Builders of packaging, handling and assembly machines need a compact axis drive that bolts straight to the machine and needs no cabinet drive. The product is a brushless servo gearmotor with its controller built in. It drives belts and pinions that pull hard sideways on the shaft. When a safety contactor cuts the drive power, it must stay on the bus and keep its position. It works indoors at up to 40 °C, among dust and hose water, with no forced air.

It is a mid-priced industrial product: cost matters, but not at the expense of life. The maker is an electromechanical firm with machining, winding and assembly, and has the trade's usual suppliers of castings, presswork, plastics, gears, heat treatment, coatings and circuit boards.

| Item | Target or limit |
|---|---|
| Volume | 3,000 a year |
| Supply | 40 V DC, 8.3 A continuous, about 330 W; separate 24 V for logic |
| Speed | motor 3,820 rpm, reduction 4:1 |
| Output torque | 2.6 N m continuous, 8.6 N m peak for a second |
| Side load | 1,000 N at the middle of the shaft end, for 8,000 h at rated speed |
| Body | 75 mm frame |
| Overall, with connectors and shaft | 330 long, 90 wide, 115 mm high |
| Mass | 4 kg at most |
| Protection | IP65, connectors mated or capped |
| Machine face | pilot 50 h7, four M6 on a 65 mm circle |
| Shaft end | 19 h6 x 40, key 6 x 6 x 28, M6 centre thread |
| Rear face | four M5 on a 56 mm circle for accessories with a 42 mm open centre |
| Connectors | one M17 for power and signals; two M12 A-coded to loop CAN through |

---

**What the shaft asks of the motor**

I start at the output. The motor turns at 3,820 rpm, or 400 rad/s, so after 4:1 the shaft turns at 955 rpm. I allow 93% gear efficiency. A peak of 8.6 N m then asks 8.6 / (4 x 0.93) = 2.3 N m of the motor, and 2.6 N m continuous asks 0.7.

The reduction has to fit a 75 mm frame. With two gears side by side at module 0.8, 18 and 72 teeth measure 73.6 mm across their outer tips. That leaves 0.7 mm a side for walls, and the motor sits off centre. Finer teeth would fit, but one mesh would carry the whole load. A planetary stage keeps both shafts on one axis and shares the load over three meshes. Sun and planets have 24 teeth and the fixed ring has 72, so the ratio is 1 + 72/24 = 4. At peak the sun's pitch circle carries 2.3 / 0.0096 = 240 N, or 80 N a planet. Tooth bending is 80 / (11.5 x 0.8 x 0.34) = 26 MPa, and contact stress 190 x 2.5 x √(2 x 80 / (11.5 x 19.2)) = 400 MPa. Sun and planets, case-hardened for wear, bear some 300 and 1,300 MPa, so strength is no problem.

The ring gear is also the gearbox's shell. A separate shell would add a piece and a fit inside the same 75 mm. Its teeth are straight, so a broach can cut all 72 in line. Helical teeth would run more quietly, and I give that up.

For the motor I take twelve slots and eight surface magnets, with a rotor 36 mm over the magnets and 25 mm long. At 0.7 N m the shear on its surface is 0.7 / (2π x 0.018² x 0.025) = 14 kPa, a modest figure. Glass tape 0.2 mm thick holds the magnets and leaves 0.5 mm of air to the 37.4 mm stator bore. Sixty-five turns a tooth, with four coils in parallel a phase, should give 0.084 N m/A and 0.24 ohm. I treat both as estimates until a motor is wound. They give 0.084 x 400 + 8.3 x 0.24 = 35.6 V at rated load, inside 40 V. The peak takes 28 A.

**Carrying 1,000 N behind a 65 mm bolt circle**

The side load acts 39 mm in front of the front output bearing's centre. With two 6205 bearings side by side, 15 mm between centres, the front one takes 1,000 x 54/15 = 3,600 N. At a rating of 14 kN it lasts (14/3.6)³ million turns, about 1,000 h. Even 42 mm between centres gives only 6,700 h. I set 57 mm: the front bearing takes 1,000 x 96/57 = 1,684 N and lasts 10,000 h.

A larger 6305 would shorten the span, but its 62 mm outside would break into the M6 threads on the 65 mm circle. So the gearbox is long, 129 mm to its mounting face, and the two bearings with the space between them take 72 mm of that.

The shaft is 42CrMo4. Its highest nominal bending stress is at the 19 mm shoulder: 32 x 20,000 / (π x 19³) = 30 MPa. Tripled for the sharp corner it is 90 MPa, against some 300 for fatigue. The seal runs on a hardened 24 mm track, smaller than the 25 mm bearing seat, so the front bearing passes over it without marking it.

The output housing is turned from 6061 bar. Its walls are 11.5 mm thick around the bearings, where a die casting would be porous, and both seats are bored in one chucking. The rear cover is turned and milled from bar for the same reason: it is thick where the blind M5 threads go in. The front flange, the rear bearing carrier and the gearbox adapter have thin walls, ribs and bosses, so they are die-cast in A380 and turned only where they fit something.

**Boards, heat and leads in a closed body**

A controller in a box on top of the motor needs a second sealed housing, and with upright connectors it fails on height. The frame takes 75 mm, the two boards with their spacing 23 and the power connector 27, which makes 125 mm before any wall. The connectors cannot go on the rear face either, because three of them do not fit within the 42 mm centre that the accessories leave open. So the boards lie across the axis behind the motor, and the connectors stand on top of the housing, the two M12 leaning outward by 25 degrees.

The power board presses a silicone pad from 1 to 0.8 mm against the bearing carrier, which is shrunk into the housing. That is the bridge's way out for heat. A separate control board stands on 20 mm spacers behind it, fed by the 24 V supply, so it stays awake when the contactor opens. A magnet on the rear shaft end faces a sensor board in the carrier's recess.

Three rigid pins take the phases from the winding's link board through the carrier to the power board. The 40 V, 0 V and braking-resistor leads end in ring lugs on screw terminals. Signal and CAN leads have latched plugs, and their slack lies in a 38 mm boss on the rear cover. No cable crosses a moving joint.

The housing is an extrusion. Its bores step down from the rear, 70, 69.5, 68 and 67 mm, so they are cut in one chucking. The stator is 0.1 mm oversize. At 160 °C the housing's bore grows by 68 x 23e-6 x 140 = 0.22 mm and lets it in. Aluminium loosens on steel as the motor warms, so a pin through a lower facet also keys the stator. A second pin sets the carrier.

Stator and rotor each take fifty 0.5 mm sheets. At 150,000 of each a year they earn progressive dies that also bond the packs. The slot insulators are moulded.

**Assembly and service**

The stator goes into the hot housing, then the bearing carrier. The rotor comes already fitted to the front flange, with a 6202 held by circlips. A 6000 at the rear floats on a wave spring. Encoder and power board follow from the rear. Then the connectors go in from outside, the control board from the rear, and the cover closes them in.

The gearbox goes on from the front. Both end pieces have spigots that enter the ring gear before the teeth meet, and stop on metal to squeeze a gasket by a fifth. Radial countersunk screws draw the joints shut.

With the rear cover off, the boards can be reached. The stator is not meant to come out, so a burnt winding costs the housing too.

**Against the brief**

- Supply and speed: 35.6 V needed at 8.3 A and 3,820 rpm, from the estimated winding figures; to be tested. The ratio is met, exactly 4:1.
- Peak torque: 2.3 x 4 x 0.93 = 8.6 N m, with nothing to spare; to be tested. The M17 connector is rated 20 A, so its second at 28 A belongs in that test. At 28 A the voltage runs out near 3,780 rpm with a cold winding and near 3,500 at 120 °C, so the peak is missed at full speed. That stays open: the winding needs fewer turns and more current, or the buyer must agree to a slower peak, which he hasn't yet.
- Continuous torque: 2.6 N m by calculation. Each wire carries 2.1 A on 0.177 mm², or 12 A/mm², which is high without a fan. Of 332 W taken in, 260 W leaves at the shaft. How the body sheds up to 72 W has to be worked out before release, and the rating at 40 °C is to be tested.
- Side load and life: met for the bearings, 10,000 h at the worse one against 8,000. Seal lip and grease are to be tested.
- Size: met. The frame is 75 mm; overall it is 298 long (limit 330), 78 wide over the dust cap (90) and 102 high (115).
- Mass: I budgeted 3.1 kg, but the gearbox came out heavier and I now expect about 3.6. Met on that estimate; to be weighed.
- IP65: every joint but the dust cap's has an O-ring, gasket, lip seal or sealant; to be tested. The cap only grips the thread's crests, and must be changed for one with a seal. Only one M12 connector comes with a cap, so the other M12 and the M17 must be mated or capped by the user.
- Machine face, shaft end, rear face and connectors: met, with pilot 50 h7 and four M6 on 65 mm; shaft 19 h6 x 40, key 6 x 6 x 28 and M6 centre thread; four M5 on 56 mm; one M17 and two A-coded M12. The rear boss is 38 mm across, within the open 42.
- Position and bus with drive power cut: provided for by the 24 V supply; to be tested.
- Volume: the processes suit 3,000 a year. Cost: not costed.

Two weak spots lie outside the targets. Each gear mesh has 0.16 mm of backlash, which lets the output move 0.16 / 19.2 rad, nearly half a degree, and the encoder on the motor side cannot see it. Fine positioning needs a sensor on the machine. The straight teeth will also be heard, and how loudly is to be tested.

design.py (build123d, millimetres) builds the pieces and their assembly, and ends with product, the parts list, where each made piece names the folder of its shop programs. Its other words: bodies: what moves as one, the first standing still; joins: how the copies of a body hold; joints: a tree, each at 0 in the pose drawn; couples: gears, screws, belts and cables; cables: drawn only; order: each copy with the way it comes from, and how far; show: about six seconds of the product at work; yearly: how many are made in a year; spec: the ratings, loads, sizes and flows of such a product; drives: what moves each axis; tolerances: datums, sizes and fits that matter, by piece. Part 1 of 3:

FILE: design.py
"""Brushless servo gearmotor of the 75 mm frame with its controller built in: 40 V, 8.3 A, 3,820 rpm, planetary gearbox 4:1."""

import math

from build123d import *


# Pieces have z along the motor's axis, from the rear toward the output, and y upward.
# Sizes named *_Z are stations along that axis from the face of the rear cover.

# Frame section
FRAME = 75
TOP_FLAT = 25
FACET_ANGLE = 27.5
CORNER_R = 4.3
CORNER_X, CORNER_Y = 33.2, 21.7  # the four M4 screws at each end
NOTCH_X, NOTCH_Y, NOTCH_R = 28.3, 16.7, 4.5  # room for their heads
NOTCH_EDGE_R = 1
CORNER_SCREW_L = 12
CORNER_THREAD, CORNER_DRILL = 10.5, 13
FACET_APOTHEM = TOP_FLAT / 2 * math.sin(math.radians(FACET_ANGLE)) + FRAME / 2 * math.cos(math.radians(FACET_ANGLE))

# Shop sizes
LEAD, SHAFT_EDGE = 0.5, 0.3  # lead-in chamfers
SLIP = 0.04  # off the diameter of a spigot
PRESS, LIGHT_PRESS = 0.04, 0.03  # on the diameter of a press fit; the light one for sun, pins and key
SHAFT_FIT, SEAT_FIT = 0.005, 0.005  # the middle of k5 on a journal and of K6 in a seat; the bearings have C3 play
SHRINK = 0.1  # on the diameter of what the housing is shrunk over at 160 C
DRAFT, CAST_R = 2, 1.2  # die castings
PITCH = {2: 0.4, 2.5: 0.45, 3: 0.5, 4: 0.7, 5: 0.8, 6: 1}  # ISO coarse threads
CLEAR = {2: 2.2, 2.5: 2.7, 3: 3.2, 4: 4.5, 5: 5.5}
DRILL_POINT = 140
CORD, GLAND_DEPTH, GLAND_W = 1.5, 1.2, 2  # radial O-rings
RAMP, RAMP_L = 0.6, 1.6  # their lead-in, a side: its mouth is 0.6 wider than the ring in its groove

# Rear cover
COVER_T = 9
COVER_NOTCH_DEPTH = 5
BOSS_D, BOSS_H, BOSS_EDGE = 38, 9, 0.8
BOSS_ROOM_D, BOSS_WALL = 32, 3  # room for the control board's plugs and their leads
AXIS_HOLES_PCD, INNER_HOLES_PCD, PLAIN_HOLES_PCD = 56, 45, 60
PLAIN_HOLE_D, HOLE_MOUTH = 5.5, 5.9
COVER_THREAD, COVER_DRILL = 10, 12
SPIGOT_L, GLAND_FROM = 6.5, 2.5

# Housing
HOUSING_Z, HOUSING_L = COVER_T, 97
EXTRUDED_BORE = 66
REAR_BORE, SHIELD_BORE, STATOR_BORE, FRONT_BORE = 70, 69.5, 68, 67
STATOR_LEAD_L = 2
# Two pins in a lower facet run in notches of stator and bearing carrier: they set both to the connectors, and key the stator
GUIDE_ANGLE, GUIDE_PIN_D, GUIDE_PIN_L, GUIDE_PINS_Z = FACET_ANGLE - 90, 3, 6, (49.5, 72)
GUIDE_NOTCH_W, GUIDE_NOTCH_AT, LINK_NOTCH_AT, SHIELD_NOTCH_L = 3.1, 32.8, 31.8, 4.5
LABEL_L, LABEL_W, LABEL_R, LABEL_T = 41, 13, 2, 0.15
LABEL_Z, FACET_LABEL_OFFSET = 84.5, 7.5

# Connectors: M17 x 1 flange receptacle; M12 x 1, A-coded, to IEC 61076-2-101
CONNECTOR_Z = 29
M17_FLANGE, M17_FLANGE_T, M17_HOLES = 21.6, 2.2, 16
M17_BODY_D, M17_COLLAR_D, M17_THREAD_D, M17_NOSE_D = 17.4, 18.8, 17, 16
M17_COLLAR_AT, M17_THREAD_AT, M17_NOSE_AT, M17_H = 17, 19.5, 23.5, 25.2
M17_TEETH, M17_SEAM, M17_LUG, M17_LUG_AT = 24, (0.2, 0.6), (0.6, 2, 5.5), 5.5
M17_BORE, M17_TAIL_D, M17_TAIL_L, M17_PORT_D = 14, 10.5, 5, 11.5
PLATE_SIDE, PLATE_T, PLATE_R, PLATE_BORE = 24.8, 2, 0.5, 17.6
BUS_LEAN, BUS_OFFSET, BUS_SEAT = 25, 8.5, 38.1  # lean, side shift and height of the spot face over the axis
BUS_THREAD_D, BUS_TAIL_L, BUS_SPOT_D = 14, 5, 20.5
SEAT_D, SEAT_T = 20, 3
SEAT_RECESS_D = 18
NUT_AF, NUT_T = 17, 3
M12_D, M12_INSERT_D, M12_PIN_PCD = 12, 8.2, 5
SOCKET_BARREL_D, SOCKET_BARREL_AT, SOCKET_H, SOCKET_PROUD = 13.8, 11, 17.8, 0.9
PLUG_NOSE_AT = 9.3
CAP_H, CAP_D, CAP_EDGE, CAP_RIM_D, CAP_RIM_T = 14, 15.4, 1, 17.6, 1.3
CAP_RIBS, CAP_RIB_D, CAP_RIB_H, CAP_DRAFT = 8, 1.9, 12.6, 1
CAP_DEPTH, CAP_MOUTH_D, CAP_GRIP_D, CAP_GRIP_L = 12.5, 12.6, 11.75, 3  # it grips the crests of the M12 thread

# Front flange
FLANGE_Z, FLANGE_T, FLANGE_EAR_T, FLANGE_PARTING = HOUSING_Z + HOUSING_L, 9, 3, 1.5
FLANGE_BEAD, FLANGE_BEAD_W = 0.2, 0.8  # the trimmed bead along the parting line
FLANGE_WEB, FLANGE_ROOM_D, FLANGE_HUB_D, FLANGE_HUB_L = 4, 61, 42, 8
PILOT_D, PILOT_H, FLANGE_HOLE_D, MOUNT_PCD = 32, 3.8, 27, 45
MOUNT_BOSS_D, MOUNT_THREAD, MOUNT_DRILL, RIB_T = 9, 9.5, 11.5, 2.5
FRONT_BEARING = (15, 35, 11)  # 6202: bore, outside, width
FRONT_BEARING_Z = 102
BORE_CLIP_D, BORE_CLIP_T = 37, 1.5  # DIN 472 35 x 1.5
SHAFT_CLIP_D, SHAFT_CLIP_T = 14.3, 1  # DIN 471 15 x 1
CLIP_PLAY = 0.1

# Stator: 12 slots, 65 turns of 0.475 wire a tooth, four coils in parallel a phase, in star: 0.084 N m/A, 0.24 ohm
STACK_Z, SHEETS, SHEET_T = 66, 50, 0.5
STACK_L = SHEETS * SHEET_T
SLOTS, STATOR_ID = 12, 37.4
TOOTH_W, SHOE_AT, YOKE_AT, SLOT_MOUTH, SLOT_R = 5, 20.2, 29.6, 2.6, 0.5
LINER, LINER_PLAY, LINER_L, LINER_DRAFT, LINER_MOUTH, SHUT_OFF_DRAFT = 0.8, 0.03, 12.3, 0.5, 3.3, 3
END_PLATE_T, GUIDE_H, GUIDE_T, INSULATOR_OD, INSULATOR_ID = 1.2, 6.3, 1.2, 64, 38
LINER_R, GUIDE_R = LINER / 2, GUIDE_T / 2  # the insulator's inside corners, half the wall
LINER_BACK_R = 3  # where two flats of the slot meet at a wide angle
NEEDLE_WAY, WIRE_D, STAR_AT, PHASE_AT = 1.8, 0.5, 22.5, 25
LINK_OD, LINK_ID, BOARD_T, LEAD_HOLE_D = 66, 40, 1.6, 2.15
LINK_Z = STACK_Z - GUIDE_H - BOARD_T

# Rotor: 8 surface magnets under glass tape; at an arc of 34 +-0.2 degrees the pulls of their two edges cancel, and it cogs by under 0.02 N m
POLES, CORE_D, CORE_BORE, MAGNET_T, MAGNET_ARC, BAND_T = 8, 31, 14, 2.5, 34, 0.2
NIB_W, NIB_H, CORE_HOLE_D, CORE_HOLE_PCD = 2.8, 0.8, 3.6, 22
BALANCE_D, BALANCE_T = 35, 2.5
COLLAR_D, NECK_D, RELIEF_D, TAIL_D, TAIL_L = 19, 12.5, 13.5, 6, 3
REAR_BEARING = (10, 26, 8)  # 6000
REAR_BEARING_Z, REAR_SEAT_D = 54, REAR_BEARING[1] + 0.02
CREEP_RING_Z = REAR_BEARING_Z + REAR_BEARING[2] / 2  # an O-ring lets this bearing float but not creep round in the aluminium
WAVE_OD, WAVE_ID, WAVE_T, WAVE_H, WAVE_BITE = 25.6, 21.4, 0.3, 1.4, 0.15  # 2.5 high when free, 40 N as fitted

# Rear bearing carrier, which also cools the power board
SHIELD_Z, SHIELD_RIM_L, SHIELD_WALL, SHIELD_GRIP_D = 43, 9, 3, 68
RECESS_D, RECESS_DEPTH, SHIELD_HOLE_D = 40, 7.6, 20
SHIELD_HUB_D, SHIELD_HUB_END = 33, 19.5
POST_X, POST_Y, POST_D, POST_H, POST_L = 25.5, 14.7, 7, 0.8, 8
PHASE_R, PHASE_STEP, PHASE_WINDOW_D = 28.5, 22, 6
PHASE_PIN_D, PHASE_PIN_L, PHASE_COLLAR_D, PHASE_COLLAR_T, PHASE_PIN_TAIL = 2, 22, 3, 1, 2  # they stand in the link board and plug into the power board
PHASE_SOCKET_D, PHASE_SOCKET_L, PHASE_FUNNEL_D, PHASE_FUNNEL_L, PHASE_HOLE_D = 3.3, 4.5, 4, 1, 3.4
PAD_T, PAD_OD, PAD_ID, PAD_HOLE_D = 1, 66, 41, 8

# Encoder and boards
HOLDER_D, HOLDER_L, SENSOR_MAGNET_D, SENSOR_MAGNET_T = 9, 6.5, 6, 2.5
GLUE = 0.05
BRACKET_H, BRACKET_D, BRACKET_T, BRACKET_PILOT_L, BRACKET_POST_D, BRACKET_SPAN = 5.1, 25, 1.5, 1.5, 5, 32
BRACKET_TURN = -60  # which takes its screws' heads from under the terminals' pins
ENCODER_D, ENCODER_T, ENCODER_THREAD, ENCODER_DRILL = 38, 1, 4.5, 6
ENCODER_Z = SHIELD_Z + RECESS_DEPTH - BRACKET_H - ENCODER_T
BOARD_D = 67.5
POWER_Z = SHIELD_Z - POST_H  # the face that lies on the thermal pad
STANDOFF_L, STANDOFF_AF, STANDOFF_STUD = 20, 5.5, 6
CONTROL_Z = POWER_Z - STANDOFF_L - 2 * BOARD_T
CONTROL_NOTCH_W, CONTROL_NOTCH_AT, CONTROL_TOP = 39, 11, 20
ENCODER_PLUG_AT, ENCODER_SLOT = (-12, 1.5), (12.5, 6.4)
ENCODER_SOCKET_AT, BUS_SOCKET_X, CONTROL_SOCKET_Y = (-12, -13), 10.9, 3.5
STACKER_X, STACKER_ROWS, STACKER_PITCH, STACKER_SOCKET_H = 27, 7, 2, 4.5

# Upright JST GH sockets: width, height and depth, then how far the plug stands out and its width
SIGNAL_SOCKET, CAN_SOCKET, ENCODER_SOCKET = [(width, 4.25, 4.05, 3.25, width - 2) for width in (12, 7, 10.75)]
SIGNAL_PITCH, SOCKET_OFFSET, SOCKET_WALL, SUPPLY_WIRE_D, SIGNAL_WIRE_D = 1.25, 0.4, 0.5, 2.1, 0.75
LOOP_Y, LOOP_R, CAN_LOOP_X, FOLD_Y = 12.3, 4, 7, -25  # slack for plugging in

# Screw terminals of the power board for 0 V, 40 V and the braking resistor, and the ring lugs on them
TERMINALS = [(0, 2.2), (5.8, 12.4), (-5.8, 12.4)]
TERMINAL_W, TERMINAL_H, TERMINAL_PITCH, TERMINAL_PIN_D, TERMINAL_PIN_L, TERMINAL_HOLE_D = 7.4, 5, 5.87, 1.5, 2.5, 1.85
LUG_D, LUG_T, LUG_L, LUG_BARREL_D, LUG_BARREL_L = 5.6, 0.8, 9.5, 3.2, 5

# Gearbox, filled with 20 g of grease
ADAPTER_Z, ADAPTER_T = FLANGE_Z + FLANGE_T, 2.6
FACE_RING_D = 56.5  # an O-ring between flange and adapter, outside the screws
GASKET_T, GASKET_SQUEEZED = 1, 0.8
RING_Z = ADAPTER_Z + ADAPTER_T + GASKET_SQUEEZED
RADIAL_AT, SINK_D, RADIAL_SCREW_L = 5.6, 9.2, 8  # radial ISO 10642 M4 screws, from each end of the ring gear
RADIAL_DRAW = 0.04  # their threads lie so much nearer the shoulder than the countersinks, so that the heads draw each joint shut
RING_L, RING_SEAT_D, RING_SEAT_L = 43, 69, 15
GEAR_SPIGOT_L = RING_SEAT_L + GASKET_SQUEEZED  # each spigot bears on the floor of its seat, which sets the gasket's squeeze; it enters before the teeth meet
GEAR_ROOM_D, ADAPTER_WEB, RADIAL_BOSS_W, RADIAL_BOSS_AT = 61, 4, 9, 29
MODULE, PRESSURE_ANGLE, SUN_TEETH, PLANET_TEETH, PLANETS, BACKLASH = 0.8, 20, 24, 24, 3, 0.08
RING_TEETH = SUN_TEETH + 2 * PLANET_TEETH
RATIO = 1 + RING_TEETH / SUN_TEETH
PLANET_R = MODULE * (SUN_TEETH + PLANET_TEETH) / 2
RING_TIP_D = MODULE * (RING_TEETH - 1.5)
GEAR_W, SUN_BORE, TOOTH_LEAD = 12, 10, 0.8
CASE_DEPTH = 0.2 * MODULE
GEAR_Z = RING_Z + (RING_L - GEAR_W) / 2
SUN_SETBACK = 0.5  # behind the planets, so that its face runs clear of the carrier
SUN_Z = GEAR_Z - SUN_SETBACK
PIN_D, PIN_HOLE_D, PIN_END_L, NEEDLE_OD, NEEDLE_L, NEEDLE_FIT = 8, 6, 5, 12, 10, 0.015  # HK0810 in an N6 bore, on shouldered pins
PLANET_BORE = NEEDLE_OD - NEEDLE_FIT
THRUST_D, THRUST_T, END_PLAY = 14, 0.5, 0.15
CARRIER_D, CARRIER_T, CARRIER_BORE, TIE_RING_T, TIE_RING_BORE = 53, 8, 18, PIN_END_L, 23
PIN_BODY_L = GEAR_W + 2 * (THRUST_T + END_PLAY)  # both plates are pressed home on its shoulders
CARRIER_Z = GEAR_Z + GEAR_W + THRUST_T + END_PLAY
TIE_RING_Z = GEAR_Z - THRUST_T - END_PLAY - TIE_RING_T

# Output end: pilot 50 h7, four M6 on a 65 circle, shaft 19 h6 with a DIN 6885 key and a DIN 332 DS M6 centre hole
NOSE_Z = RING_Z + RING_L + GASKET_SQUEEZED
NOSE_RADIAL_AT = RADIAL_DRAW - RADIAL_AT - GASKET_SQUEEZED
NOSE_ROOM_D, NOSE_ROOM_END, NOSE_RELIEF_D = 56, -4, 66
NOSE_MOUTH = 2  # a chamfer that opens the carrier's room past the planets' tips
NOSE_CLIP_D, NOSE_CLIP_T, NOSE_GROOVE_W, NOSE_GROOVE_AT = 55, 2, 2.15, 0.5  # DIN 472 52 x 2
SHIM_BORE, SHIM_T = 42, 0.5  # picked from 0.1 to 1, to leave the shaft up to 0.1 of end play
OUTPUT_BEARING = (25, 52, 15)  # 6205
OUTPUT_COLLAR_D, BEARING_SPAN, NOSE_SEAT_D = 31, 42, OUTPUT_BEARING[1] - SEAT_FIT
INNER_BEARING_Z = NOSE_Z + NOSE_GROOVE_AT + NOSE_CLIP_T + SHIM_T + CLIP_PLAY
OUTER_BEARING_Z = INNER_BEARING_Z + OUTPUT_BEARING[2] + BEARING_SPAN
SEAL = (24, 40, 7)  # its track lies below the bearing's seat
NOSE_SHOULDER_D, NOSE_LAND_D, NOSE_LAND_L = 46, 36, 2
SEAL_Z = OUTER_BEARING_Z + OUTPUT_BEARING[2] + NOSE_LAND_L
NOSE_PILOT_D, NOSE_PILOT_H, NOSE_PCD, NOSE_THREAD, NOSE_DRILL = 50, 3, 65, 12, 15
NOSE_L = SEAL_Z + SEAL[2] + LEAD - NOSE_PILOT_H - NOSE_Z
OUTPUT_D, OUTPUT_L, OUTPUT_STEP = 19, 40, 2
OUTPUT_END_Z = NOSE_Z + NOSE_L + NOSE_PILOT_H + OUTPUT_STEP + OUTPUT_L
CENTRE_THREAD, CENTRE_DRILL, CENTRE_BORE, CENTRE_BORE_L, CENTRE_MOUTH = 16, 21, 6.4, 5, 9.6
KEY_W, KEY_L, KEYWAY_DEPTH = 6, 28, 3.5
KEY_Z, KEYWAY_W = OUTPUT_END_Z - OUTPUT_L / 2, KEY_W - LIGHT_PRESS

UP = (Align.CENTER, Align.CENTER, Align.MIN)
DOWN = (Align.CENTER, Align.CENTER, Align.MAX)


def polar(radius, angle):
    return radius * math.cos(math.radians(angle)), radius * math.sin(math.radians(angle))


def circle_of(diameter, count, first=0):
    return [polar(diameter / 2, first + 360 * i / count) for i in range(count)]


def four(x, y):
    return [(x, y), (-x, y), (-x, -y), (x, -y)]


def slope(length, angle=DRAFT):
    """What a diameter changes by over that length of draft."""
    return 2 * length * math.tan(math.radians(angle))


CORNERS = four(CORNER_X, CORNER_Y)
POSTS = four(POST_X, POST_Y)
M17_SCREWS = four(M17_HOLES / 2, M17_HOLES / 2)
COVER_TAPPED = circle_of(AXIS_HOLES_PCD, 4) + circle_of(INNER_HOLES_PCD, 4, 45)
COVER_PLAIN = circle_of(PLAIN_HOLES_PCD, 4, 45)
MOUNT_HOLES = circle_of(MOUNT_PCD, 4, 45)
NOSE_HOLES = circle_of(NOSE_PCD, 4, 45)
BRACKET_POSTS, ENCODER_SCREWS = circle_of(BRACKET_SPAN, 2, 90), circle_of(BRACKET_SPAN, 2, 90 + BRACKET_TURN)
PHASE_LEADS = [polar(PHASE_R, -90 + i * PHASE_STEP) for i in (-1, 0, 1)]
LINK_LEADS = [polar(PHASE_R, -90 + i * PHASE_STEP - GUIDE_ANGLE) for i in (-1, 0, 1)]
PLANET_PINS = circle_of(2 * PLANET_R, PLANETS, 90)
TERMINAL_PINS = four(TERMINAL_PITCH / 2, TERMINAL_PITCH / 2)
RADIAL_ANGLES = (0, 90, 180, 270)
TOOTH_ANGLES = [360 * i / SLOTS for i in range(SLOTS)]


def half_section(points):
    """Half of a turned section, from (diameter, z) corners; a third figure is a corner's radius."""
    with BuildSketch(Plane.XZ) as section:
        Polygon(*[(p[0] / 2, p[1]) for p in points], align=None)
        for d, z, radius in [p for p in points if len(p) > 2]:
            fillet(section.vertices().sort_by_distance((d / 2, z, 0))[0], radius)
    return section.sketch


def radial(angle, radius, z):
    """A place on the outside at that angle from +x, with its z pointing outward and its y along the axis."""
    return Plane(origin=(*polar(radius, angle), z), x_dir=(*polar(1, angle + 90), 0), z_dir=(*polar(1, angle), 0)).location


def bus_port(side, z):
    """The spot face of an M12 connector; side 1 leans toward +x."""
    return radial(90 - side * BUS_LEAN, BUS_SEAT, z) * Pos(-side * BUS_OFFSET, 0)


def drilled(d, depth, mouth=0, thread=0, thread_depth=0):
    """A blind hole going down from z = 0, with the drill's point, a countersink and a plain thread."""
    top = thread or d
    wall = [(mouth, 0), (top, -(mouth - top) / 2)] if mouth else [(top, 0)]
    if thread:
        wall += [(thread, -thread_depth), (d, -thread_depth)]
    with BuildPart() as hole:
        revolve(half_section([(0, 0), *wall, (d, -depth), (0, -depth - d / 2 / math.tan(math.radians(DRILL_POINT / 2)))]), Axis.Z)
    return hole.part


def tapped(size, thread_depth, depth, mouth=0):
    return drilled(size - PITCH[size], depth, mouth or 1.1 * size, size, thread_depth)


def frame_outline(inset=0):
    side = FRAME / 2 - (FRAME - TOP_FLAT) / 2 * math.tan(math.radians(FACET_ANGLE))
    with BuildSketch() as outline:
        Polygon(*sorted(four(TOP_FLAT / 2, FRAME / 2) + four(FRAME / 2, side), key=lambda p: math.atan2(p[1], p[0])), align=None)
        fillet([v for v in outline.vertices() if abs(v.X) > TOP_FLAT], CORNER_R)
        if inset:
            offset(amount=-inset)
    return outline.sketch


def corner_notches():
    reach = 4 * NOTCH_R
    with BuildSketch() as notches:
        with Locations(*four(NOTCH_X + reach / 2, NOTCH_Y + reach / 2)):
            RectangleRounded(reach, reach, NOTCH_R)
    return notches.sketch


def notched_outline():
    with BuildSketch() as outline:
        add(frame_outline())
        add(corner_notches(), mode=Mode.SUBTRACT)
        fillet([v for v in outline.vertices() if abs(v.X) > FRAME / 2 - 0.1 or abs(v.X) > TOP_FLAT and abs(v.Y) > CORNER_Y + CORNER_R], NOTCH_EDGE_R)
    return outline.sketch


def sealed_spigot(bore, root, way):
    """(diameter, z) corners of a spigot with its O-ring groove, from its root to its end."""
    d, floor = bore - SLIP, bore - 2 * GLAND_DEPTH
    steps = [(d, 0), (d, GLAND_FROM), (floor, GLAND_FROM), (floor, GLAND_FROM + GLAND_W), (d, GLAND_FROM + GLAND_W), (d, SPIGOT_L - LEAD), (d - 2 * LEAD, SPIGOT_L)]
    return [(d, root + way * z) for d, z in steps]


# ---------------------------------------------------------------- housing and end pieces

def make_rear_cover():
    end = COVER_T + SPIGOT_L
    with BuildPart() as cover:
        extrude(notched_outline(), COVER_NOTCH_DEPTH)
        extrude(Pos(0, 0, COVER_NOTCH_DEPTH) * frame_outline(), COVER_T - COVER_NOTCH_DEPTH)
        Cylinder(BOSS_D / 2, BOSS_H, align=DOWN)
        fillet(cover.faces().sort_by(Axis.Z)[0].edges(), BOSS_EDGE)
        revolve(half_section([(0, COVER_T), *sealed_spigot(REAR_BORE, COVER_T, 1), (0, end)]), Axis.Z)
        with Locations((0, 0, BOSS_WALL - BOSS_H)):
            Cylinder(BOSS_ROOM_D / 2, end + BOSS_H, align=UP, mode=Mode.SUBTRACT)
        with Locations(*CORNERS):
            Hole(CLEAR[4] / 2)
        with Locations(*[Pos(at) * Rot(180, 0, 0) for at in COVER_TAPPED]):
            add(tapped(5, COVER_THREAD, COVER_DRILL, HOLE_MOUTH), mode=Mode.SUBTRACT)
        with Locations(*[Pos(at) * Rot(180, 0, 0) for at in COVER_PLAIN]):
            add(drilled(PLAIN_HOLE_D, COVER_THREAD, HOLE_MOUTH), mode=Mode.SUBTRACT)
    return cover.part


def housing_bore():
    """(diameter, z) corners from the rear mouth to the front one: electronics, bearing carrier, stator, flange."""
    shield, stack_end = SHIELD_Z - HOUSING_Z, STACK_Z + STACK_L - HOUSING_Z
    seat = shield + SHIELD_RIM_L
    return [(REAR_BORE + 2 * RAMP, 0), (REAR_BORE, RAMP_L), (REAR_BORE, shield - 2 * LEAD), (SHIELD_BORE, shield), (SHIELD_BORE, seat), (STATOR_BORE + LEAD, seat),
            (STATOR_BORE, seat + STATOR_LEAD_L), (STATOR_BORE, stack_end), (FRONT_BORE, stack_end), (FRONT_BORE, HOUSING_L - RAMP_L), (FRONT_BORE + 2 * RAMP, HOUSING_L)]


def make_housing():
    ports = CONNECTOR_Z - HOUSING_Z
    wall = FRAME / 2 - EXTRUDED_BORE / 2 + 5
    with BuildPart() as housing:
        extrude(frame_outline(), HOUSING_L)
        revolve(half_section([(0, 0), *housing_bore(), (0, HOUSING_L)]), Axis.Z, mode=Mode.SUBTRACT)
        with Locations(*[Pos(*at, HOUSING_L) for at in CORNERS], *[Pos(at) * Rot(180, 0, 0) for at in CORNERS]):
            add(tapped(4, CORNER_THREAD, CORNER_DRILL), mode=Mode.SUBTRACT)
        with Locations(radial(90, FRAME / 2, ports)):
            Cylinder(M17_PORT_D / 2, wall, align=DOWN, mode=Mode.SUBTRACT)
            with Locations(*M17_SCREWS):
                Cylinder(2.5 / 2, wall, align=DOWN, mode=Mode.SUBTRACT)
        with Locations(bus_port(1, ports), bus_port(-1, ports)):
            Cylinder(BUS_SPOT_D / 2, SEAT_T, align=UP, mode=Mode.SUBTRACT)
            Cylinder(BUS_THREAD_D / 2, wall, align=DOWN, mode=Mode.SUBTRACT)
        with Locations(*[radial(GUIDE_ANGLE, FACET_APOTHEM, z - HOUSING_Z) for z in GUIDE_PINS_Z]):
            Cylinder((GUIDE_PIN_D - LIGHT_PRESS) / 2, wall, align=DOWN, mode=Mode.SUBTRACT)
    return housing.part


def flange_bore():
    """(diameter, z) corners of the bearing seat with its circlip groove, from the hub's mouth to the pilot's face."""
    seat, width = FRONT_BEARING[1] - SEAT_FIT, FRONT_BEARING[2]
    start = FRONT_BEARING_Z - FLANGE_Z
    groove = start - BORE_CLIP_T - CLIP_PLAY
    return [(seat + 2 * LEAD, -FLANGE_HUB_L), (seat, LEAD - FLANGE_HUB_L), (seat, groove), (BORE_CLIP_D, groove), (BORE_CLIP_D, start), (seat, start),
            (seat, start + width), (FLANGE_HOLE_D, start + width), (FLANGE_HOLE_D, FLANGE_T + PILOT_H)]


def flange_pilot():
    d = PILOT_D - SLIP
    return [(d - 2 * LEAD, FLANGE_T + PILOT_H), (d, FLANGE_T + PILOT_H - LEAD), (d, FLANGE_T)]


def flange_blank(stock=0):
    """Outline, web, spigot, hub, bosses and ribs, with that much stock on the faces that are turned."""
    floor = FLANGE_T - FLANGE_WEB
    room = floor + SPIGOT_L
    spigot = [(FRONT_BORE + stock + slope(SPIGOT_L), 0), (FRONT_BORE + stock, -SPIGOT_L)] if stock else sealed_spigot(FRONT_BORE, 0, -1)
    with BuildPart() as flange:
        parting = Pos(0, 0, FLANGE_PARTING) * frame_outline(FLANGE_BEAD)
        extrude(parting, FLANGE_T - FLANGE_PARTING + stock, taper=DRAFT)
        extrude(parting, -FLANGE_PARTING - stock, taper=DRAFT)
        extrude(Pos(0, 0, FLANGE_PARTING) * frame_outline(), FLANGE_BEAD_W / 2, both=True)
        extrude(Pos(0, 0, FLANGE_EAR_T) * corner_notches(), FLANGE_T, taper=-DRAFT, mode=Mode.SUBTRACT)
        revolve(half_section([(0, 0), *spigot, (0, -SPIGOT_L)]), Axis.Z)
        revolve(half_section([(0, -SPIGOT_L), (FLANGE_ROOM_D, -SPIGOT_L), (FLANGE_ROOM_D - slope(room), floor, CAST_R), (0, floor)]), Axis.Z, mode=Mode.SUBTRACT)
        revolve(half_section([(0, -FLANGE_HUB_L), (FLANGE_HUB_D - slope(floor + FLANGE_HUB_L), -FLANGE_HUB_L), (FLANGE_HUB_D, floor), (0, floor)]), Axis.Z)
        with BuildSketch(Plane.XY.offset(floor)):
            with Locations(*MOUNT_HOLES):
                Circle(MOUNT_BOSS_D / 2)
        extrude(amount=-room + 0.5, taper=DRAFT)
        with BuildSketch(Plane.XY.offset(floor)):
            with PolarLocations((FLANGE_ROOM_D + FLANGE_HUB_D) / 4, 4):
                Rectangle((FLANGE_ROOM_D - FLANGE_HUB_D) / 2 + RIB_T, RIB_T)
        extrude(amount=-floor, taper=DRAFT)
        fillet([e for f in flange.faces().filter_by(Plane.XY).filter_by_position(Axis.Z, floor - 0.01, floor + 0.01) for e in f.edges()], CAST_R / 2)
    return flange.part


def make_front_flange():
    with BuildPart() as flange:
        add(flange_blank())
        revolve(half_section([(0, FLANGE_T + PILOT_H), *flange_pilot(), (0, FLANGE_T)]), Axis.Z)
        revolve(half_section([(0, -FLANGE_HUB_L), *flange_bore(), (0, FLANGE_T + PILOT_H)]), Axis.Z, mode=Mode.SUBTRACT)
        with Locations(*CORNERS):
            Hole(CLEAR[4] / 2)
        with Locations(*[(*at, FLANGE_T) for at in MOUNT_HOLES]):
            add(tapped(5, MOUNT_THREAD, MOUNT_DRILL), mode=Mode.SUBTRACT)
    return flange.part


def shield_bore():
    """(diameter, z) corners of the rear bearing's seat, from the hub's mouth to the encoder's recess."""
    seat, floor = REAR_SEAT_D, REAR_BEARING_Z - WAVE_H - SHIELD_Z
    return [(seat + 2 * LEAD, SHIELD_HUB_END), (seat, SHIELD_HUB_END - LEAD), (seat, floor), (SHIELD_HOLE_D, floor), (SHIELD_HOLE_D, RECESS_DEPTH)]


def shield_rim():
    d = SHIELD_BORE + SHRINK
    return [(d - LEAD, SHIELD_RIM_L), (d, SHIELD_RIM_L - LEAD), (d, SHIELD_WALL)]


def shield_notch():
    """Cast across the rim, open toward the front, for the rear guide pin."""
    with BuildPart() as notch:
        with BuildSketch(Plane.XY.offset(SHIELD_RIM_L - SHIELD_NOTCH_L)):
            with PolarLocations(SHIELD_BORE / 2, 1, GUIDE_ANGLE):
                Rectangle(2 * SHIELD_WALL + 1, GUIDE_NOTCH_W)
        extrude(amount=SHIELD_NOTCH_L + 1, taper=-DRAFT)
    return notch.part


def shield_blank():
    """The casting with its hub still solid: cooling face, rim, the encoder's recess, posts and bosses."""
    rim_id, cup_d, cup_end = SHIELD_BORE - 2 * SHIELD_WALL + 1, RECESS_D + 2 * SHIELD_WALL, RECESS_DEPTH + SHIELD_WALL
    with BuildPart() as shield:
        revolve(half_section([(RECESS_D, 0), (SHIELD_GRIP_D - slope(SHIELD_WALL), 0), (SHIELD_GRIP_D, SHIELD_WALL), *shield_rim()[::-1], (rim_id, SHIELD_RIM_L), (rim_id - slope(SHIELD_RIM_L - SHIELD_WALL), SHIELD_WALL, CAST_R / 2),
                              (cup_d, SHIELD_WALL, CAST_R), (cup_d - slope(RECESS_DEPTH), cup_end, 2 * CAST_R), (SHIELD_HUB_D, cup_end, CAST_R),
                              (SHIELD_HUB_D - slope(SHIELD_HUB_END - cup_end), SHIELD_HUB_END), (0, SHIELD_HUB_END), (0, RECESS_DEPTH), (RECESS_D - slope(RECESS_DEPTH), RECESS_DEPTH, CAST_R / 2)]), Axis.Z)
        with BuildSketch(Plane.XY.offset(SHIELD_WALL)):
            with Locations(*POSTS):
                Circle(POST_D / 2)
        extrude(amount=POST_L - SHIELD_WALL, taper=DRAFT)
        with BuildSketch():
            with Locations(*POSTS):
                Circle(POST_D / 2)
        extrude(amount=-POST_H, taper=DRAFT)
        with BuildSketch(Plane.XY.offset(cup_end)):
            with Locations(*ENCODER_SCREWS):
                Circle(BRACKET_POST_D / 2)
        extrude(amount=ENCODER_DRILL - 1, taper=DRAFT)
    return shield.part


def make_bearing_carrier():
    with BuildPart() as shield:
        add(shield_blank())
        add(shield_notch(), mode=Mode.SUBTRACT)
        revolve(half_section([(0, SHIELD_HUB_END), *shield_bore(), (0, RECESS_DEPTH)]), Axis.Z, mode=Mode.SUBTRACT)
        with Locations((0, 0, CREEP_RING_Z - SHIELD_Z)):
            Cylinder(REAR_SEAT_D / 2 + GLAND_DEPTH, GLAND_W, mode=Mode.SUBTRACT)
        with Locations(*PHASE_LEADS):
            Hole(PHASE_WINDOW_D / 2)
        with Locations(*POSTS):
            Hole(3 / 2)
        with Locations(*[Pos(*at, RECESS_DEPTH) * Rot(180, 0, 0) for at in ENCODER_SCREWS]):
            add(tapped(2, ENCODER_THREAD, ENCODER_DRILL), mode=Mode.SUBTRACT)
    return shield.part


# ---------------------------------------------------------------- stator

def slot_corners(inset=0):
    """The room for two coil sides between the teeth at -15 and +15 degrees, less a lining of that thickness."""
    half = math.radians(180 / SLOTS)
    side, shoe, yoke = TOOTH_W / 2 + inset, SHOE_AT + inset, YOKE_AT - inset
    lower = [(x * math.cos(half) + side * math.sin(half), side * math.cos(half) - x * math.sin(half)) for x in (shoe, yoke)]
    return [(shoe / math.cos(half), 0), *lower, (yoke / math.cos(half), 0), *[(x, -y) for x, y in lower[::-1]]]


def slot_outline():
    with BuildSketch() as slot:
        Polygon(*slot_corners(), align=None)
        fillet([v for v in slot.vertices() if abs(v.Y) > 1], SLOT_R)
        with Locations((SHOE_AT, 0)):
            Rectangle(2 * SHOE_AT - STATOR_ID + SLOT_MOUTH, SLOT_MOUTH)
    return slot.sketch


def guide_notch():
    """Behind the tooth on +x, where the yoke is deepest."""
    with BuildSketch() as notch:
        with Locations((GUIDE_NOTCH_AT + GUIDE_NOTCH_W / 2, 0)):
            RectangleRounded(GUIDE_NOTCH_W, GUIDE_NOTCH_W, 0.3)
    return notch.sketch


def make_stator_lamination():
    with BuildPart() as lamination:
        with BuildSketch():
            Circle((STATOR_BORE + SHRINK) / 2)
            Circle(STATOR_ID / 2, mode=Mode.SUBTRACT)
            add(guide_notch(), mode=Mode.SUBTRACT)
            with PolarLocations(0, SLOTS, 180 / SLOTS):
                add(slot_outline(), mode=Mode.SUBTRACT)
        extrude(amount=SHEET_T)
    return lamination.part


def liner_outline(inset, radius):
    """The slot, less a lining of that thickness, with that radius in its four corners."""
    with BuildSketch() as outline:
        Polygon(*slot_corners(inset), align=None)
        fillet([v for v in outline.vertices() if abs(v.Y) > 1], radius)
        fillet([v for v in outline.vertices() if abs(v.Y) < 0.1], LINER_BACK_R)
    return outline.sketch


def drafted_slot(inset, radius, start):
    """The slot from that height to the liner's end, narrowing toward +z by the liner's draft; inset and radius hold at z = 0."""
    taken = slope(start, LINER_DRAFT) / 2
    with BuildPart() as slot:
        extrude(Pos(0, 0, start) * liner_outline(inset + taken, radius - taken), LINER_L - start, taper=LINER_DRAFT)
    return slot.part


def liner_core():
    """What the mould keeps free in one slot: the coils' room, and the needle's way, on whose sides it shuts off."""
    with BuildPart() as core:
        add(drafted_slot(LINER + LINER_PLAY, LINER_R, -GUIDE_H))
        with BuildSketch(Plane.YZ.offset(STATOR_ID / 2 - LINER_MOUTH / 2)):
            with Locations((0, -GUIDE_H)):
                Trapezoid(LINER_MOUTH + slope(GUIDE_H, SHUT_OFF_DRAFT), GUIDE_H + LINER_L, 90 - SHUT_OFF_DRAFT, align=(Align.CENTER, Align.MIN))
        extrude(amount=2 * LINER_MOUTH)
    return core.part


def liner_relief():
    """A round groove about a liner's root: its radius lies in the end plate, clear of the stack's sharp edge."""
    path = liner_outline(LINER_PLAY, LINER_R + LINER).wire().offset_2d(LINER_R)
    with BuildPart() as relief:
        with BuildSketch(Plane(origin=path @ 0, x_dir=(0, 0, 1), z_dir=path % 0)):
            Circle(LINER_R)
        sweep(path=path)
    return relief.part


def make_slot_insulator():
    """The end plate lies on the stack at z = 0, the liners reach into the slots, and the guide walls keep the end turns."""
    with BuildPart() as insulator:
        lean = slope(GUIDE_H - END_PLATE_T, LINER_DRAFT)
        outer, inner = INSULATOR_OD - 2 * GUIDE_T, INSULATOR_ID + 2 * GUIDE_T
        revolve(half_section([(INSULATOR_ID, 0), (INSULATOR_OD, 0), (INSULATOR_OD, -END_PLATE_T), (INSULATOR_OD - lean, -GUIDE_H), (outer + lean, -GUIDE_H), (outer, -END_PLATE_T, GUIDE_R),
                              (inner, -END_PLATE_T, GUIDE_R), (inner - lean, -GUIDE_H), (INSULATOR_ID + lean, -GUIDE_H), (INSULATOR_ID, -END_PLATE_T)]), Axis.Z)
        with PolarLocations(0, SLOTS, 180 / SLOTS):
            add(liner_relief(), mode=Mode.SUBTRACT)
            add(drafted_slot(LINER_PLAY, LINER_R + LINER, 0))
            add(liner_core(), mode=Mode.SUBTRACT)
    return insulator.part


def make_coil():
    """One tooth coil about the x axis, with its two ends led back to the link board; its turns are one body."""
    lining = LINER + LINER_PLAY + slope(LINER_L, LINER_DRAFT) / 2
    width, length = TOOTH_W + 2 * lining, STACK_L + 2 * END_PLATE_T
    with BuildPart() as coil:
        for x in (SHOE_AT + lining, YOKE_AT - lining):
            build = x * math.tan(math.pi / SLOTS) - NEEDLE_WAY / 2 - width / 2
            with BuildSketch(Plane.YZ.offset(x)):
                RectangleRounded(width + 2 * build, length + 2 * build, build)
        loft()
        with BuildSketch(Plane.YZ):
            Rectangle(width, length)
        extrude(amount=YOKE_AT, mode=Mode.SUBTRACT)
        fillet([e for f in coil.faces().filter_by(Plane.YZ) for wire in f.inner_wires() for e in wire.edges()], LINER_R)
        with Locations((STAR_AT, 0, -length / 2), (PHASE_AT, 0, -length / 2)):
            Cylinder(WIRE_D / 2, GUIDE_H - END_PLATE_T + BOARD_T + 0.5, align=DOWN)
    return coil.part


def make_link_board():
    """A key in the jig lines its notch up with the stack's while it is fixed."""
    with BuildPart() as board:
        with BuildSketch():
            Circle(LINK_OD / 2)
            Circle(LINK_ID / 2, mode=Mode.SUBTRACT)
            with Locations((LINK_NOTCH_AT + GUIDE_NOTCH_W / 2, 0)):
                RectangleRounded(GUIDE_NOTCH_W, GUIDE_NOTCH_W, 0.5, mode=Mode.SUBTRACT)
            with Locations(*circle_of(2 * STAR_AT, SLOTS), *circle_of(2 * PHASE_AT, SLOTS)):
                Circle(WIRE_D / 2 + 0.1, mode=Mode.SUBTRACT)
            with Locations(*LINK_LEADS):
                Circle(LEAD_HOLE_D / 2, mode=Mode.SUBTRACT)
        extrude(amount=BOARD_T)
    return board.part


def make_phase_pin():
    """Its collar lies on the link board at z = 0, and its point faces the rear."""
    tip = PHASE_PIN_TAIL - PHASE_PIN_L
    with BuildPart() as pin:
        revolve(half_section([(0, tip), (PHASE_PIN_D / 2, tip), (PHASE_PIN_D, tip + 1), (PHASE_PIN_D, -PHASE_COLLAR_T), (PHASE_COLLAR_D, -PHASE_COLLAR_T), (PHASE_COLLAR_D, 0),
                              (PHASE_PIN_D, 0), (PHASE_PIN_D, PHASE_PIN_TAIL), (0, PHASE_PIN_TAIL)]), Axis.Z)
    return pin.part


def make_phase_socket():
    """Its funnel lies on the power board at z = 0; its spring fingers are drawn as a tight bore."""
    bore = PHASE_PIN_D - 0.01
    with BuildPart() as socket:
        revolve(half_section([(bore, -PHASE_SOCKET_L), (PHASE_SOCKET_D, -PHASE_SOCKET_L), (PHASE_SOCKET_D, 0), (PHASE_FUNNEL_D, 0), (PHASE_FUNNEL_D, PHASE_FUNNEL_L),
                              (PHASE_FUNNEL_D - LEAD, PHASE_FUNNEL_L), (bore, 0)]), Axis.Z)
    return socket.part


# ---------------------------------------------------------------- rotor

SHAFT_Z = REAR_BEARING_Z - TAIL_L
HOLDER_Z = REAR_BEARING_Z - HOLDER_L


def motor_shaft_steps():
    """(diameter, end) of each step from the rear: magnet holder, bearing, neck, core, collar, bearing, relief, sun."""
    steps = [(TAIL_D - GLUE, REAR_BEARING_Z), (REAR_BEARING[0] + SHAFT_FIT, REAR_BEARING_Z + REAR_BEARING[2]), (NECK_D, STACK_Z - BALANCE_T - LEAD),
             (CORE_BORE + PRESS, STACK_Z + STACK_L + BALANCE_T), (COLLAR_D, FRONT_BEARING_Z), (FRONT_BEARING[0] + SHAFT_FIT, FRONT_BEARING_Z + FRONT_BEARING[2] + 3),
             (RELIEF_D, SUN_Z), (SUN_BORE + LIGHT_PRESS, SUN_Z + GEAR_W - LEAD)]
    return [(d, z - SHAFT_Z) for d, z in steps]


def stepped(steps):
    """(diameter, z) corners of a stepped shaft that starts at z = 0, each outer edge chamfered; a step's third figure adds to its chamfer."""
    corners, start = [], 0
    for i, (d, end, *more) in enumerate(steps):
        before, after = steps[i - 1][0] if i else 0, steps[i + 1][0] if i + 1 < len(steps) else 0
        rise, fall = [min(SHAFT_EDGE + sum(more), (d - other) / 2) for other in (before, after)]
        corners += [(d - 2 * rise, start), (d, start + rise)] if rise > 0 else [(d, start)]
        corners += [(d, end - fall), (d - 2 * fall, end)] if fall > 0 else [(d, end)]
        start = end
    return [p for p, q in zip(corners, [None, *corners]) if q is None or math.dist(p, q) > 1e-6]


MOTOR_GROOVE_AT = FRONT_BEARING_Z + FRONT_BEARING[2] - SHAFT_Z


def make_motor_shaft():
    steps = motor_shaft_steps()
    with BuildPart() as shaft:
        revolve(half_section([(0, 0), *stepped(steps), (0, steps[-1][1])]), Axis.Z)
        with BuildSketch(Plane.XY.offset(MOTOR_GROOVE_AT)):
            Circle(COLLAR_D / 2)
            Circle(SHAFT_CLIP_D / 2, mode=Mode.SUBTRACT)
        extrude(amount=SHAFT_CLIP_T + CLIP_PLAY, mode=Mode.SUBTRACT)
    return shaft.part


def rotor_outline():
    with BuildSketch() as outline:
        Circle(CORE_D / 2)
        with PolarLocations(CORE_D / 2, POLES, 180 / POLES):
            RectangleRounded(2 * NIB_H, NIB_W, 0.3)
    return outline.sketch


def make_rotor_lamination():
    with BuildPart() as lamination:
        with BuildSketch():
            add(rotor_outline())
            Circle(CORE_BORE / 2, mode=Mode.SUBTRACT)
            with PolarLocations(CORE_HOLE_PCD / 2, POLES):
                Circle(CORE_HOLE_D / 2, mode=Mode.SUBTRACT)
        extrude(amount=SHEET_T)
    return lamination.part


def make_rotor_magnet():
    inner, outer = CORE_D + GLUE, CORE_D + 2 * MAGNET_T
    with BuildPart() as magnet:
        revolve(half_section([(inner, 0), (outer, 0), (outer, STACK_L), (inner, STACK_L)]), Axis.Z, MAGNET_ARC)
    return magnet.part


def ring(outside, bore, height, chamfer=0):
    """A plain ring on z = 0, its edges chamfered if asked."""
    c = chamfer
    corners = [(bore + 2 * c, 0), (outside - 2 * c, 0), (outside, c), (outside, height - c), (outside - 2 * c, height), (bore + 2 * c, height), (bore, height - c), (bore, c)]
    with BuildPart() as part:
        revolve(half_section(corners if c else corners[::2]), Axis.Z)
    return part.part


def make_rotor_band():
    return ring(CORE_D + 2 * (MAGNET_T + BAND_T), CORE_D + 2 * MAGNET_T, STACK_L)


def make_balance_plate():
    return ring(BALANCE_D, CORE_BORE, BALANCE_T, 0.3)


def make_magnet_holder():
    """A sleeve that is glued over the shaft's end; the magnet sits flush in its mouth, clear of the steel that would draw off its field."""
    return ring(HOLDER_D, TAIL_D, HOLDER_L, 0.3)


def make_sensor_magnet():
    with BuildPart() as magnet:
        Cylinder((SENSOR_MAGNET_D - GLUE) / 2, SENSOR_MAGNET_T, align=UP)
    return magnet.part


# ---------------------------------------------------------------- electronics

def make_encoder_bracket():
    """Lies in the carrier's recess at z = 0, centred by its pilot; the board sits on the two posts."""
    pilot = SHIELD_HOLE_D - 0.1
    with BuildPart() as bracket:
        with BuildSketch():
            Circle(BRACKET_D / 2)
            SlotCenterToCenter(BRACKET_SPAN, BRACKET_POST_D + 1, rotation=90)
        extrude(amount=-BRACKET_T, taper=1)
        with BuildSketch(Plane.XY.offset(-BRACKET_T)):
            with Locations(*BRACKET_POSTS):
                Circle(BRACKET_POST_D / 2)
        extrude(amount=BRACKET_T - BRACKET_H, taper=1)
        Cylinder(pilot / 2, BRACKET_PILOT_L, align=UP)
        Hole(pilot / 2 - BRACKET_T)
        with Locations(*BRACKET_POSTS):
            Hole(CLEAR[2] / 2)
    return bracket.part


def make_encoder_board():
    with BuildPart() as board:
        with BuildSketch():
            Circle(ENCODER_D / 2)
            with Locations(*ENCODER_SCREWS):
                Circle(CLEAR[2] / 2, mode=Mode.SUBTRACT)
        extrude(amount=ENCODER_T)
    return board.part


def make_power_board():
    """Its parts face the rear, so its x runs the other way."""
    with BuildPart() as board:
        with BuildSketch():
            Circle(BOARD_D / 2)
            with Locations(*POSTS):
                Circle(CLEAR[3] / 2, mode=Mode.SUBTRACT)
            with Locations(*PHASE_LEADS):
                Circle(PHASE_HOLE_D / 2, mode=Mode.SUBTRACT)
            with Locations(*TERMINALS):
                Circle(CLEAR[3] / 2, mode=Mode.SUBTRACT)
                with Locations(*TERMINAL_PINS):
                    Circle(TERMINAL_HOLE_D / 2, mode=Mode.SUBTRACT)
            with Locations((-ENCODER_PLUG_AT[0], ENCODER_PLUG_AT[1])):
                RectangleRounded(*ENCODER_SLOT, 1, mode=Mode.SUBTRACT)
        extrude(amount=BOARD_T)
    return board.part

def make_control_board():
    """Cut away at the top, where the connectors' leads pass to the sockets on its rear face."""
    with BuildPart() as board:
        with BuildSketch() as flat:
            Circle(BOARD_D / 2)
            with Locations((0, CONTROL_TOP)):
                Rectangle(BOARD_D, BOARD_D, align=(Align.CENTER, Align.MIN), mode=Mode.SUBTRACT)
            with Locations((0, CONTROL_NOTCH_AT)):
                Rectangle(CONTROL_NOTCH_W, BOARD_D, align=(Align.CENTER, Align.MIN), mode=Mode.SUBTRACT)
            fillet(flat.vertices(), 1.5)
            with Locations(*POSTS):
                Circle(CLEAR[3] / 2, mode=Mode.SUBTRACT)
        extrude(amount=BOARD_T)
    return board.part


def pad_outline():
    with BuildSketch() as outline:
        Circle(PAD_OD / 2)
        for x, y in POSTS + PHASE_LEADS:
            with Locations(Pos(x, y) * Rot(0, 0, math.degrees(math.atan2(y, x))) * Pos(PAD_HOLE_D / 2, 0)):
                SlotCenterToCenter(PAD_HOLE_D, PAD_HOLE_D if (x, y) in POSTS else PHASE_WINDOW_D, mode=Mode.SUBTRACT)
    return outline.sketch


def make_thermal_pad():
    with BuildPart() as pad:
        extrude(pad_outline(), PAD_T)
        Hole(PAD_ID / 2)
    return pad.part


def make_stacking_socket():
    with BuildPart() as socket:
        Box(2 * STACKER_PITCH, STACKER_ROWS * STACKER_PITCH, STACKER_SOCKET_H, align=UP)
        with Locations((0, 0, 1)):
            with GridLocations(STACKER_PITCH, STACKER_PITCH, 2, STACKER_ROWS):
                Box(0.5, 0.5, STACKER_SOCKET_H, align=UP, mode=Mode.SUBTRACT)
    return socket.part


def make_stacking_header():
    body = STANDOFF_L - STACKER_SOCKET_H - 0.5
    with BuildPart() as header:
        with Locations((0, 0, 0), (0, 0, body - STACKER_PITCH)):
            Box(2 * STACKER_PITCH, STACKER_ROWS * STACKER_PITCH, STACKER_PITCH, align=UP)
        with GridLocations(STACKER_PITCH, STACKER_PITCH, 2, STACKER_ROWS):
            Box(0.5, 0.5, body + 3.5, align=UP)
    return header.part


def keyed_outline(width, height, inset):
    """Two corners are cut off, so that the plug goes in one way only; contacts and latches are left out."""
    with BuildSketch() as outline:
        Rectangle(width - 2 * inset, height - 2 * inset)
        chamfer(outline.vertices().group_by(Axis.X)[0], height / 5)
    return outline.sketch


def board_socket(width, height, depth, _, plug_w):
    """Its mouth lies on z = 0."""
    with BuildPart() as socket:
        Box(width, height, depth, align=DOWN)
        extrude(keyed_outline(plug_w, height, SOCKET_WALL), 2 * SOCKET_WALL - depth, mode=Mode.SUBTRACT)
    return socket.part


def make_terminal():
    """Stands on the board at z = 0, soldered by four pins."""
    with BuildPart() as terminal:
        Box(TERMINAL_W, TERMINAL_W, TERMINAL_H, align=UP)
        Hole(3 / 2)
        with Locations(*TERMINAL_PINS):
            Cylinder(TERMINAL_PIN_D / 2, TERMINAL_PIN_L, align=DOWN)
    return terminal.part


def make_ring_lug():
    """Its tongue lies on z = 0, and its barrel points along +y."""
    with BuildPart() as lug:
        with BuildSketch():
            Circle(LUG_D / 2)
            Rectangle(LUG_BARREL_D - LUG_T, LUG_L - LUG_BARREL_L + 1, align=(Align.CENTER, Align.MIN))
            Circle(CLEAR[3] / 2, mode=Mode.SUBTRACT)
        extrude(amount=LUG_T)
        with Locations(Pos(0, LUG_L, LUG_BARREL_D / 2 + 0.1) * Rot(90, 0, 0)):
            Cylinder(LUG_BARREL_D / 2, LUG_BARREL_L, align=UP)
            Cylinder(SUPPLY_WIRE_D / 2, LUG_BARREL_L, align=UP, mode=Mode.SUBTRACT)
    return lug.part


def lead_plug(_, height, depth, proud, width):
    with BuildPart() as plug:
        extrude(keyed_outline(width, height, SOCKET_WALL - PRESS / 2), 3 * SOCKET_WALL - depth)
        extrude(keyed_outline(width, height - SOCKET_WALL / 2, 0), proud)
    return plug.part


# ---------------------------------------------------------------- connectors

def ridges(d, start, end):
    """(diameter, z) corners of a 1 mm thread that stands in the open, as rings."""
    return [p for i in range(round(end - start)) for p in ((d - 1, start + i), (d, start + i + 0.4), (d, start + i + 0.6))] + [(d - 1, end)]


def make_power_receptacle():
    with BuildPart() as shell:
        with BuildSketch():
            RectangleRounded(M17_FLANGE, M17_FLANGE, 2)
            with Locations(*M17_SCREWS):
                Circle(CLEAR[2.5] / 2, mode=Mode.SUBTRACT)
        extrude(amount=M17_FLANGE_T)
        collar = M17_COLLAR_AT
        revolve(half_section([(0, 0), (M17_BODY_D, 0), (M17_BODY_D, collar - 0.4), (M17_COLLAR_D, collar), (M17_COLLAR_D, collar + 0.9), (M17_THREAD_D, collar + 1.2),
                              (M17_THREAD_D, M17_THREAD_AT - 0.4), *ridges(M17_THREAD_D, M17_THREAD_AT, M17_NOSE_AT), (M17_NOSE_D, M17_H), (0, M17_H)]), Axis.Z)
        with PolarLocations(M17_BODY_D / 2, 2, 90):  # the die's seams
            Box(*M17_SEAM, collar, align=UP)
        with Locations((M17_BODY_D / 2, 0, M17_LUG_AT)):
            Box(*M17_LUG, align=UP)
        with Locations((0, 0, M17_FLANGE_T)):
            Cylinder(M17_BORE / 2, M17_H, align=UP, mode=Mode.SUBTRACT)
        Hole(M17_TAIL_D / 2)
        with Locations((0, 0, M17_H)):  # teeth that keep the cable plug from turning
            with PolarLocations(M17_NOSE_D / 2, M17_TEETH):
                Box(3, 0.6, 0.6, rotation=(45, 0, 0), mode=Mode.SUBTRACT)
    return shell.part


def make_power_insert():
    """Three 2 mm contacts for 40 V, 0 V and the braking resistor, six 1 mm contacts for the logic's supply and the signals."""
    with BuildPart() as insert:
        revolve(half_section([(0, -M17_TAIL_L), (M17_TAIL_D, -M17_TAIL_L), (M17_TAIL_D, M17_FLANGE_T), (M17_BORE, M17_FLANGE_T), (M17_BORE, M17_COLLAR_AT - 2), (0, M17_COLLAR_AT - 2)]), Axis.Z)
        with Locations((0, 0, M17_COLLAR_AT - 2)):
            with PolarLocations(4.2, 3, 40, 150):
                Cylinder(1, 7, align=UP)
            with PolarLocations(4.2, 6, 190, 192):
                Cylinder(0.5, 6, align=UP)
    return insert.part


def make_connector_plate():
    """Sets the squeeze of the O-ring between the housing and the receptacle's flange."""
    with BuildPart() as plate:
        with BuildSketch():
            RectangleRounded(PLATE_SIDE, PLATE_SIDE, PLATE_R)
            Circle(PLATE_BORE / 2, mode=Mode.SUBTRACT)
            with Locations(*M17_SCREWS):
                Circle(CLEAR[2.5] / 2, mode=Mode.SUBTRACT)
        extrude(amount=PLATE_T)
    return plate.part


def make_connector_seat():
    bore = BUS_THREAD_D + 0.2
    with BuildPart() as seat:
        revolve(half_section([(SEAT_RECESS_D, 0), (SEAT_D, 0), (SEAT_D, SEAT_T - 0.3), (SEAT_D - 0.6, SEAT_T), (bore, SEAT_T), (bore, GLAND_DEPTH), (SEAT_RECESS_D, GLAND_DEPTH)]), Axis.Z)
    return seat.part


def bus_thread(end):
    """(diameter, z) corners of an M12 connector's M14 x 1 mounting thread."""
    start = end - math.floor(end - SEAT_T - NUT_T)
    return [(M12_INSERT_D, -BUS_TAIL_L), (BUS_THREAD_D, -BUS_TAIL_L), (BUS_THREAD_D, SEAT_T + NUT_T), *ridges(BUS_THREAD_D, max(start, SEAT_T + NUT_T + 0.01), end)]


def make_bus_socket():
    """Its M12 x 1 thread is drawn plain at the core diameter."""
    with BuildPart() as shell:
        revolve(half_section([*bus_thread(SOCKET_BARREL_AT), (SOCKET_BARREL_D, SOCKET_BARREL_AT + 0.4), (SOCKET_BARREL_D, SOCKET_H - 0.3), (SOCKET_BARREL_D - 0.6, SOCKET_H),
                              (M12_D - 1, SOCKET_H), (M12_D - 1, SOCKET_H - 8), (M12_INSERT_D, SOCKET_H - 8)]), Axis.Z)
    return shell.part


def make_bus_socket_insert():
    top = SOCKET_H + SOCKET_PROUD
    with BuildPart() as insert:
        with Locations((0, 0, top)):
            Cylinder(M12_INSERT_D / 2, top + BUS_TAIL_L, align=DOWN)
        fillet(insert.faces().sort_by(Axis.Z)[-1].edges(), 0.5)
        with Locations((0, 0, top), *[(*at, top) for at in circle_of(M12_PIN_PCD, 4, 45)]):
            Hole(0.6, 7)
        with Locations((0, M12_INSERT_D / 2, top)):
            Hole(0.7, 7)  # coding groove
    return insert.part


def make_bus_plug():
    """Its M12 x 1 thread, under the cap, is drawn plain at the crests."""
    top = PLUG_NOSE_AT + CAP_DEPTH
    with BuildPart() as shell:
        revolve(half_section([*bus_thread(PLUG_NOSE_AT), (M12_D, PLUG_NOSE_AT), (M12_D, top - LEAD), (M12_D - 2 * LEAD, top), (M12_INSERT_D, top)]), Axis.Z)
    return shell.part


def make_bus_plug_insert():
    floor = PLUG_NOSE_AT + CAP_DEPTH - 8
    with BuildPart() as insert:
        with Locations((0, 0, floor)):
            Cylinder(M12_INSERT_D / 2, floor + BUS_TAIL_L, align=DOWN)
        with Locations((0, 0, floor), *[(*at, floor) for at in circle_of(M12_PIN_PCD, 4, 45)]):
            Cylinder(0.5, 6, align=UP)
    return insert.part


def make_dust_cap():
    rib_at = CAP_D / 2 - 0.2
    with BuildPart() as cap:
        Cone(CAP_D / 2, (CAP_D - slope(CAP_H, CAP_DRAFT)) / 2, CAP_H, align=UP)
        fillet(cap.faces().sort_by(Axis.Z)[-1].edges(), CAP_EDGE)
        revolve(half_section([(0, 0), (CAP_RIM_D, 0), (CAP_RIM_D - 0.1, CAP_RIM_T - 0.3), (CAP_RIM_D - 0.7, CAP_RIM_T), (0, CAP_RIM_T)]), Axis.Z)
        with BuildPart(mode=Mode.PRIVATE) as rib:
            Cone(CAP_RIB_D / 2, (CAP_RIB_D - slope(CAP_RIB_H, CAP_DRAFT)) / 2, CAP_RIB_H - 0.5, align=UP)
            fillet(rib.faces().sort_by(Axis.Z)[-1].edges(), 0.5)
        with Locations((0, 0, 0.5)):
            with PolarLocations(rib_at, CAP_RIBS):
                add(rib.part)
        revolve(half_section([(0, 0), (CAP_MOUTH_D, 0), (CAP_GRIP_D, CAP_DEPTH - CAP_GRIP_L), (CAP_GRIP_D, CAP_DEPTH, 0.4), (0, CAP_DEPTH)]), Axis.Z, mode=Mode.SUBTRACT)
    return cap.part


def make_label():
    with BuildPart() as label:
        with BuildSketch():
            RectangleRounded(LABEL_W, LABEL_L, LABEL_R)
        extrude(amount=LABEL_T)
    return label.part


# ---------------------------------------------------------------- gearbox

def involute_outline(teeth, root_d, tip_d, thin):
    """Involute teeth between two diameters, the first on +x, thinned by that much on the pitch circle."""
    pitch_r, pressure = MODULE * teeth / 2, math.radians(PRESSURE_ANGLE)
    base_r = pitch_r * math.cos(pressure)

    def half_angle(r):
        roll = math.acos(base_r / max(r, base_r))
        return math.degrees((math.pi * MODULE / 2 - thin) / (2 * pitch_r) + math.tan(pressure) - pressure - math.tan(roll) + roll)

    root, tip, step = root_d / 2, tip_d / 2, 360 / teeth
    flank = [max(root, base_r), (max(root, base_r) + tip) / 2, tip]
    with BuildSketch() as outline:
        with BuildLine():
            for at in (step * i for i in range(teeth)):
                for side in (-1, 1):
                    ThreePointArc(*[polar(r, at + side * half_angle(r)) for r in flank])
                    if root < base_r:
                        Line(*[polar(r, at + side * half_angle(r)) for r in (root, base_r)])
                ThreePointArc(*[polar(tip, at + side * half_angle(tip)) for side in (-1, 0, 1)])
                ThreePointArc(polar(root, at + half_angle(root)), polar(root, at + step / 2), polar(root, at + step - half_angle(root)))
        make_face()
    return outline.sketch
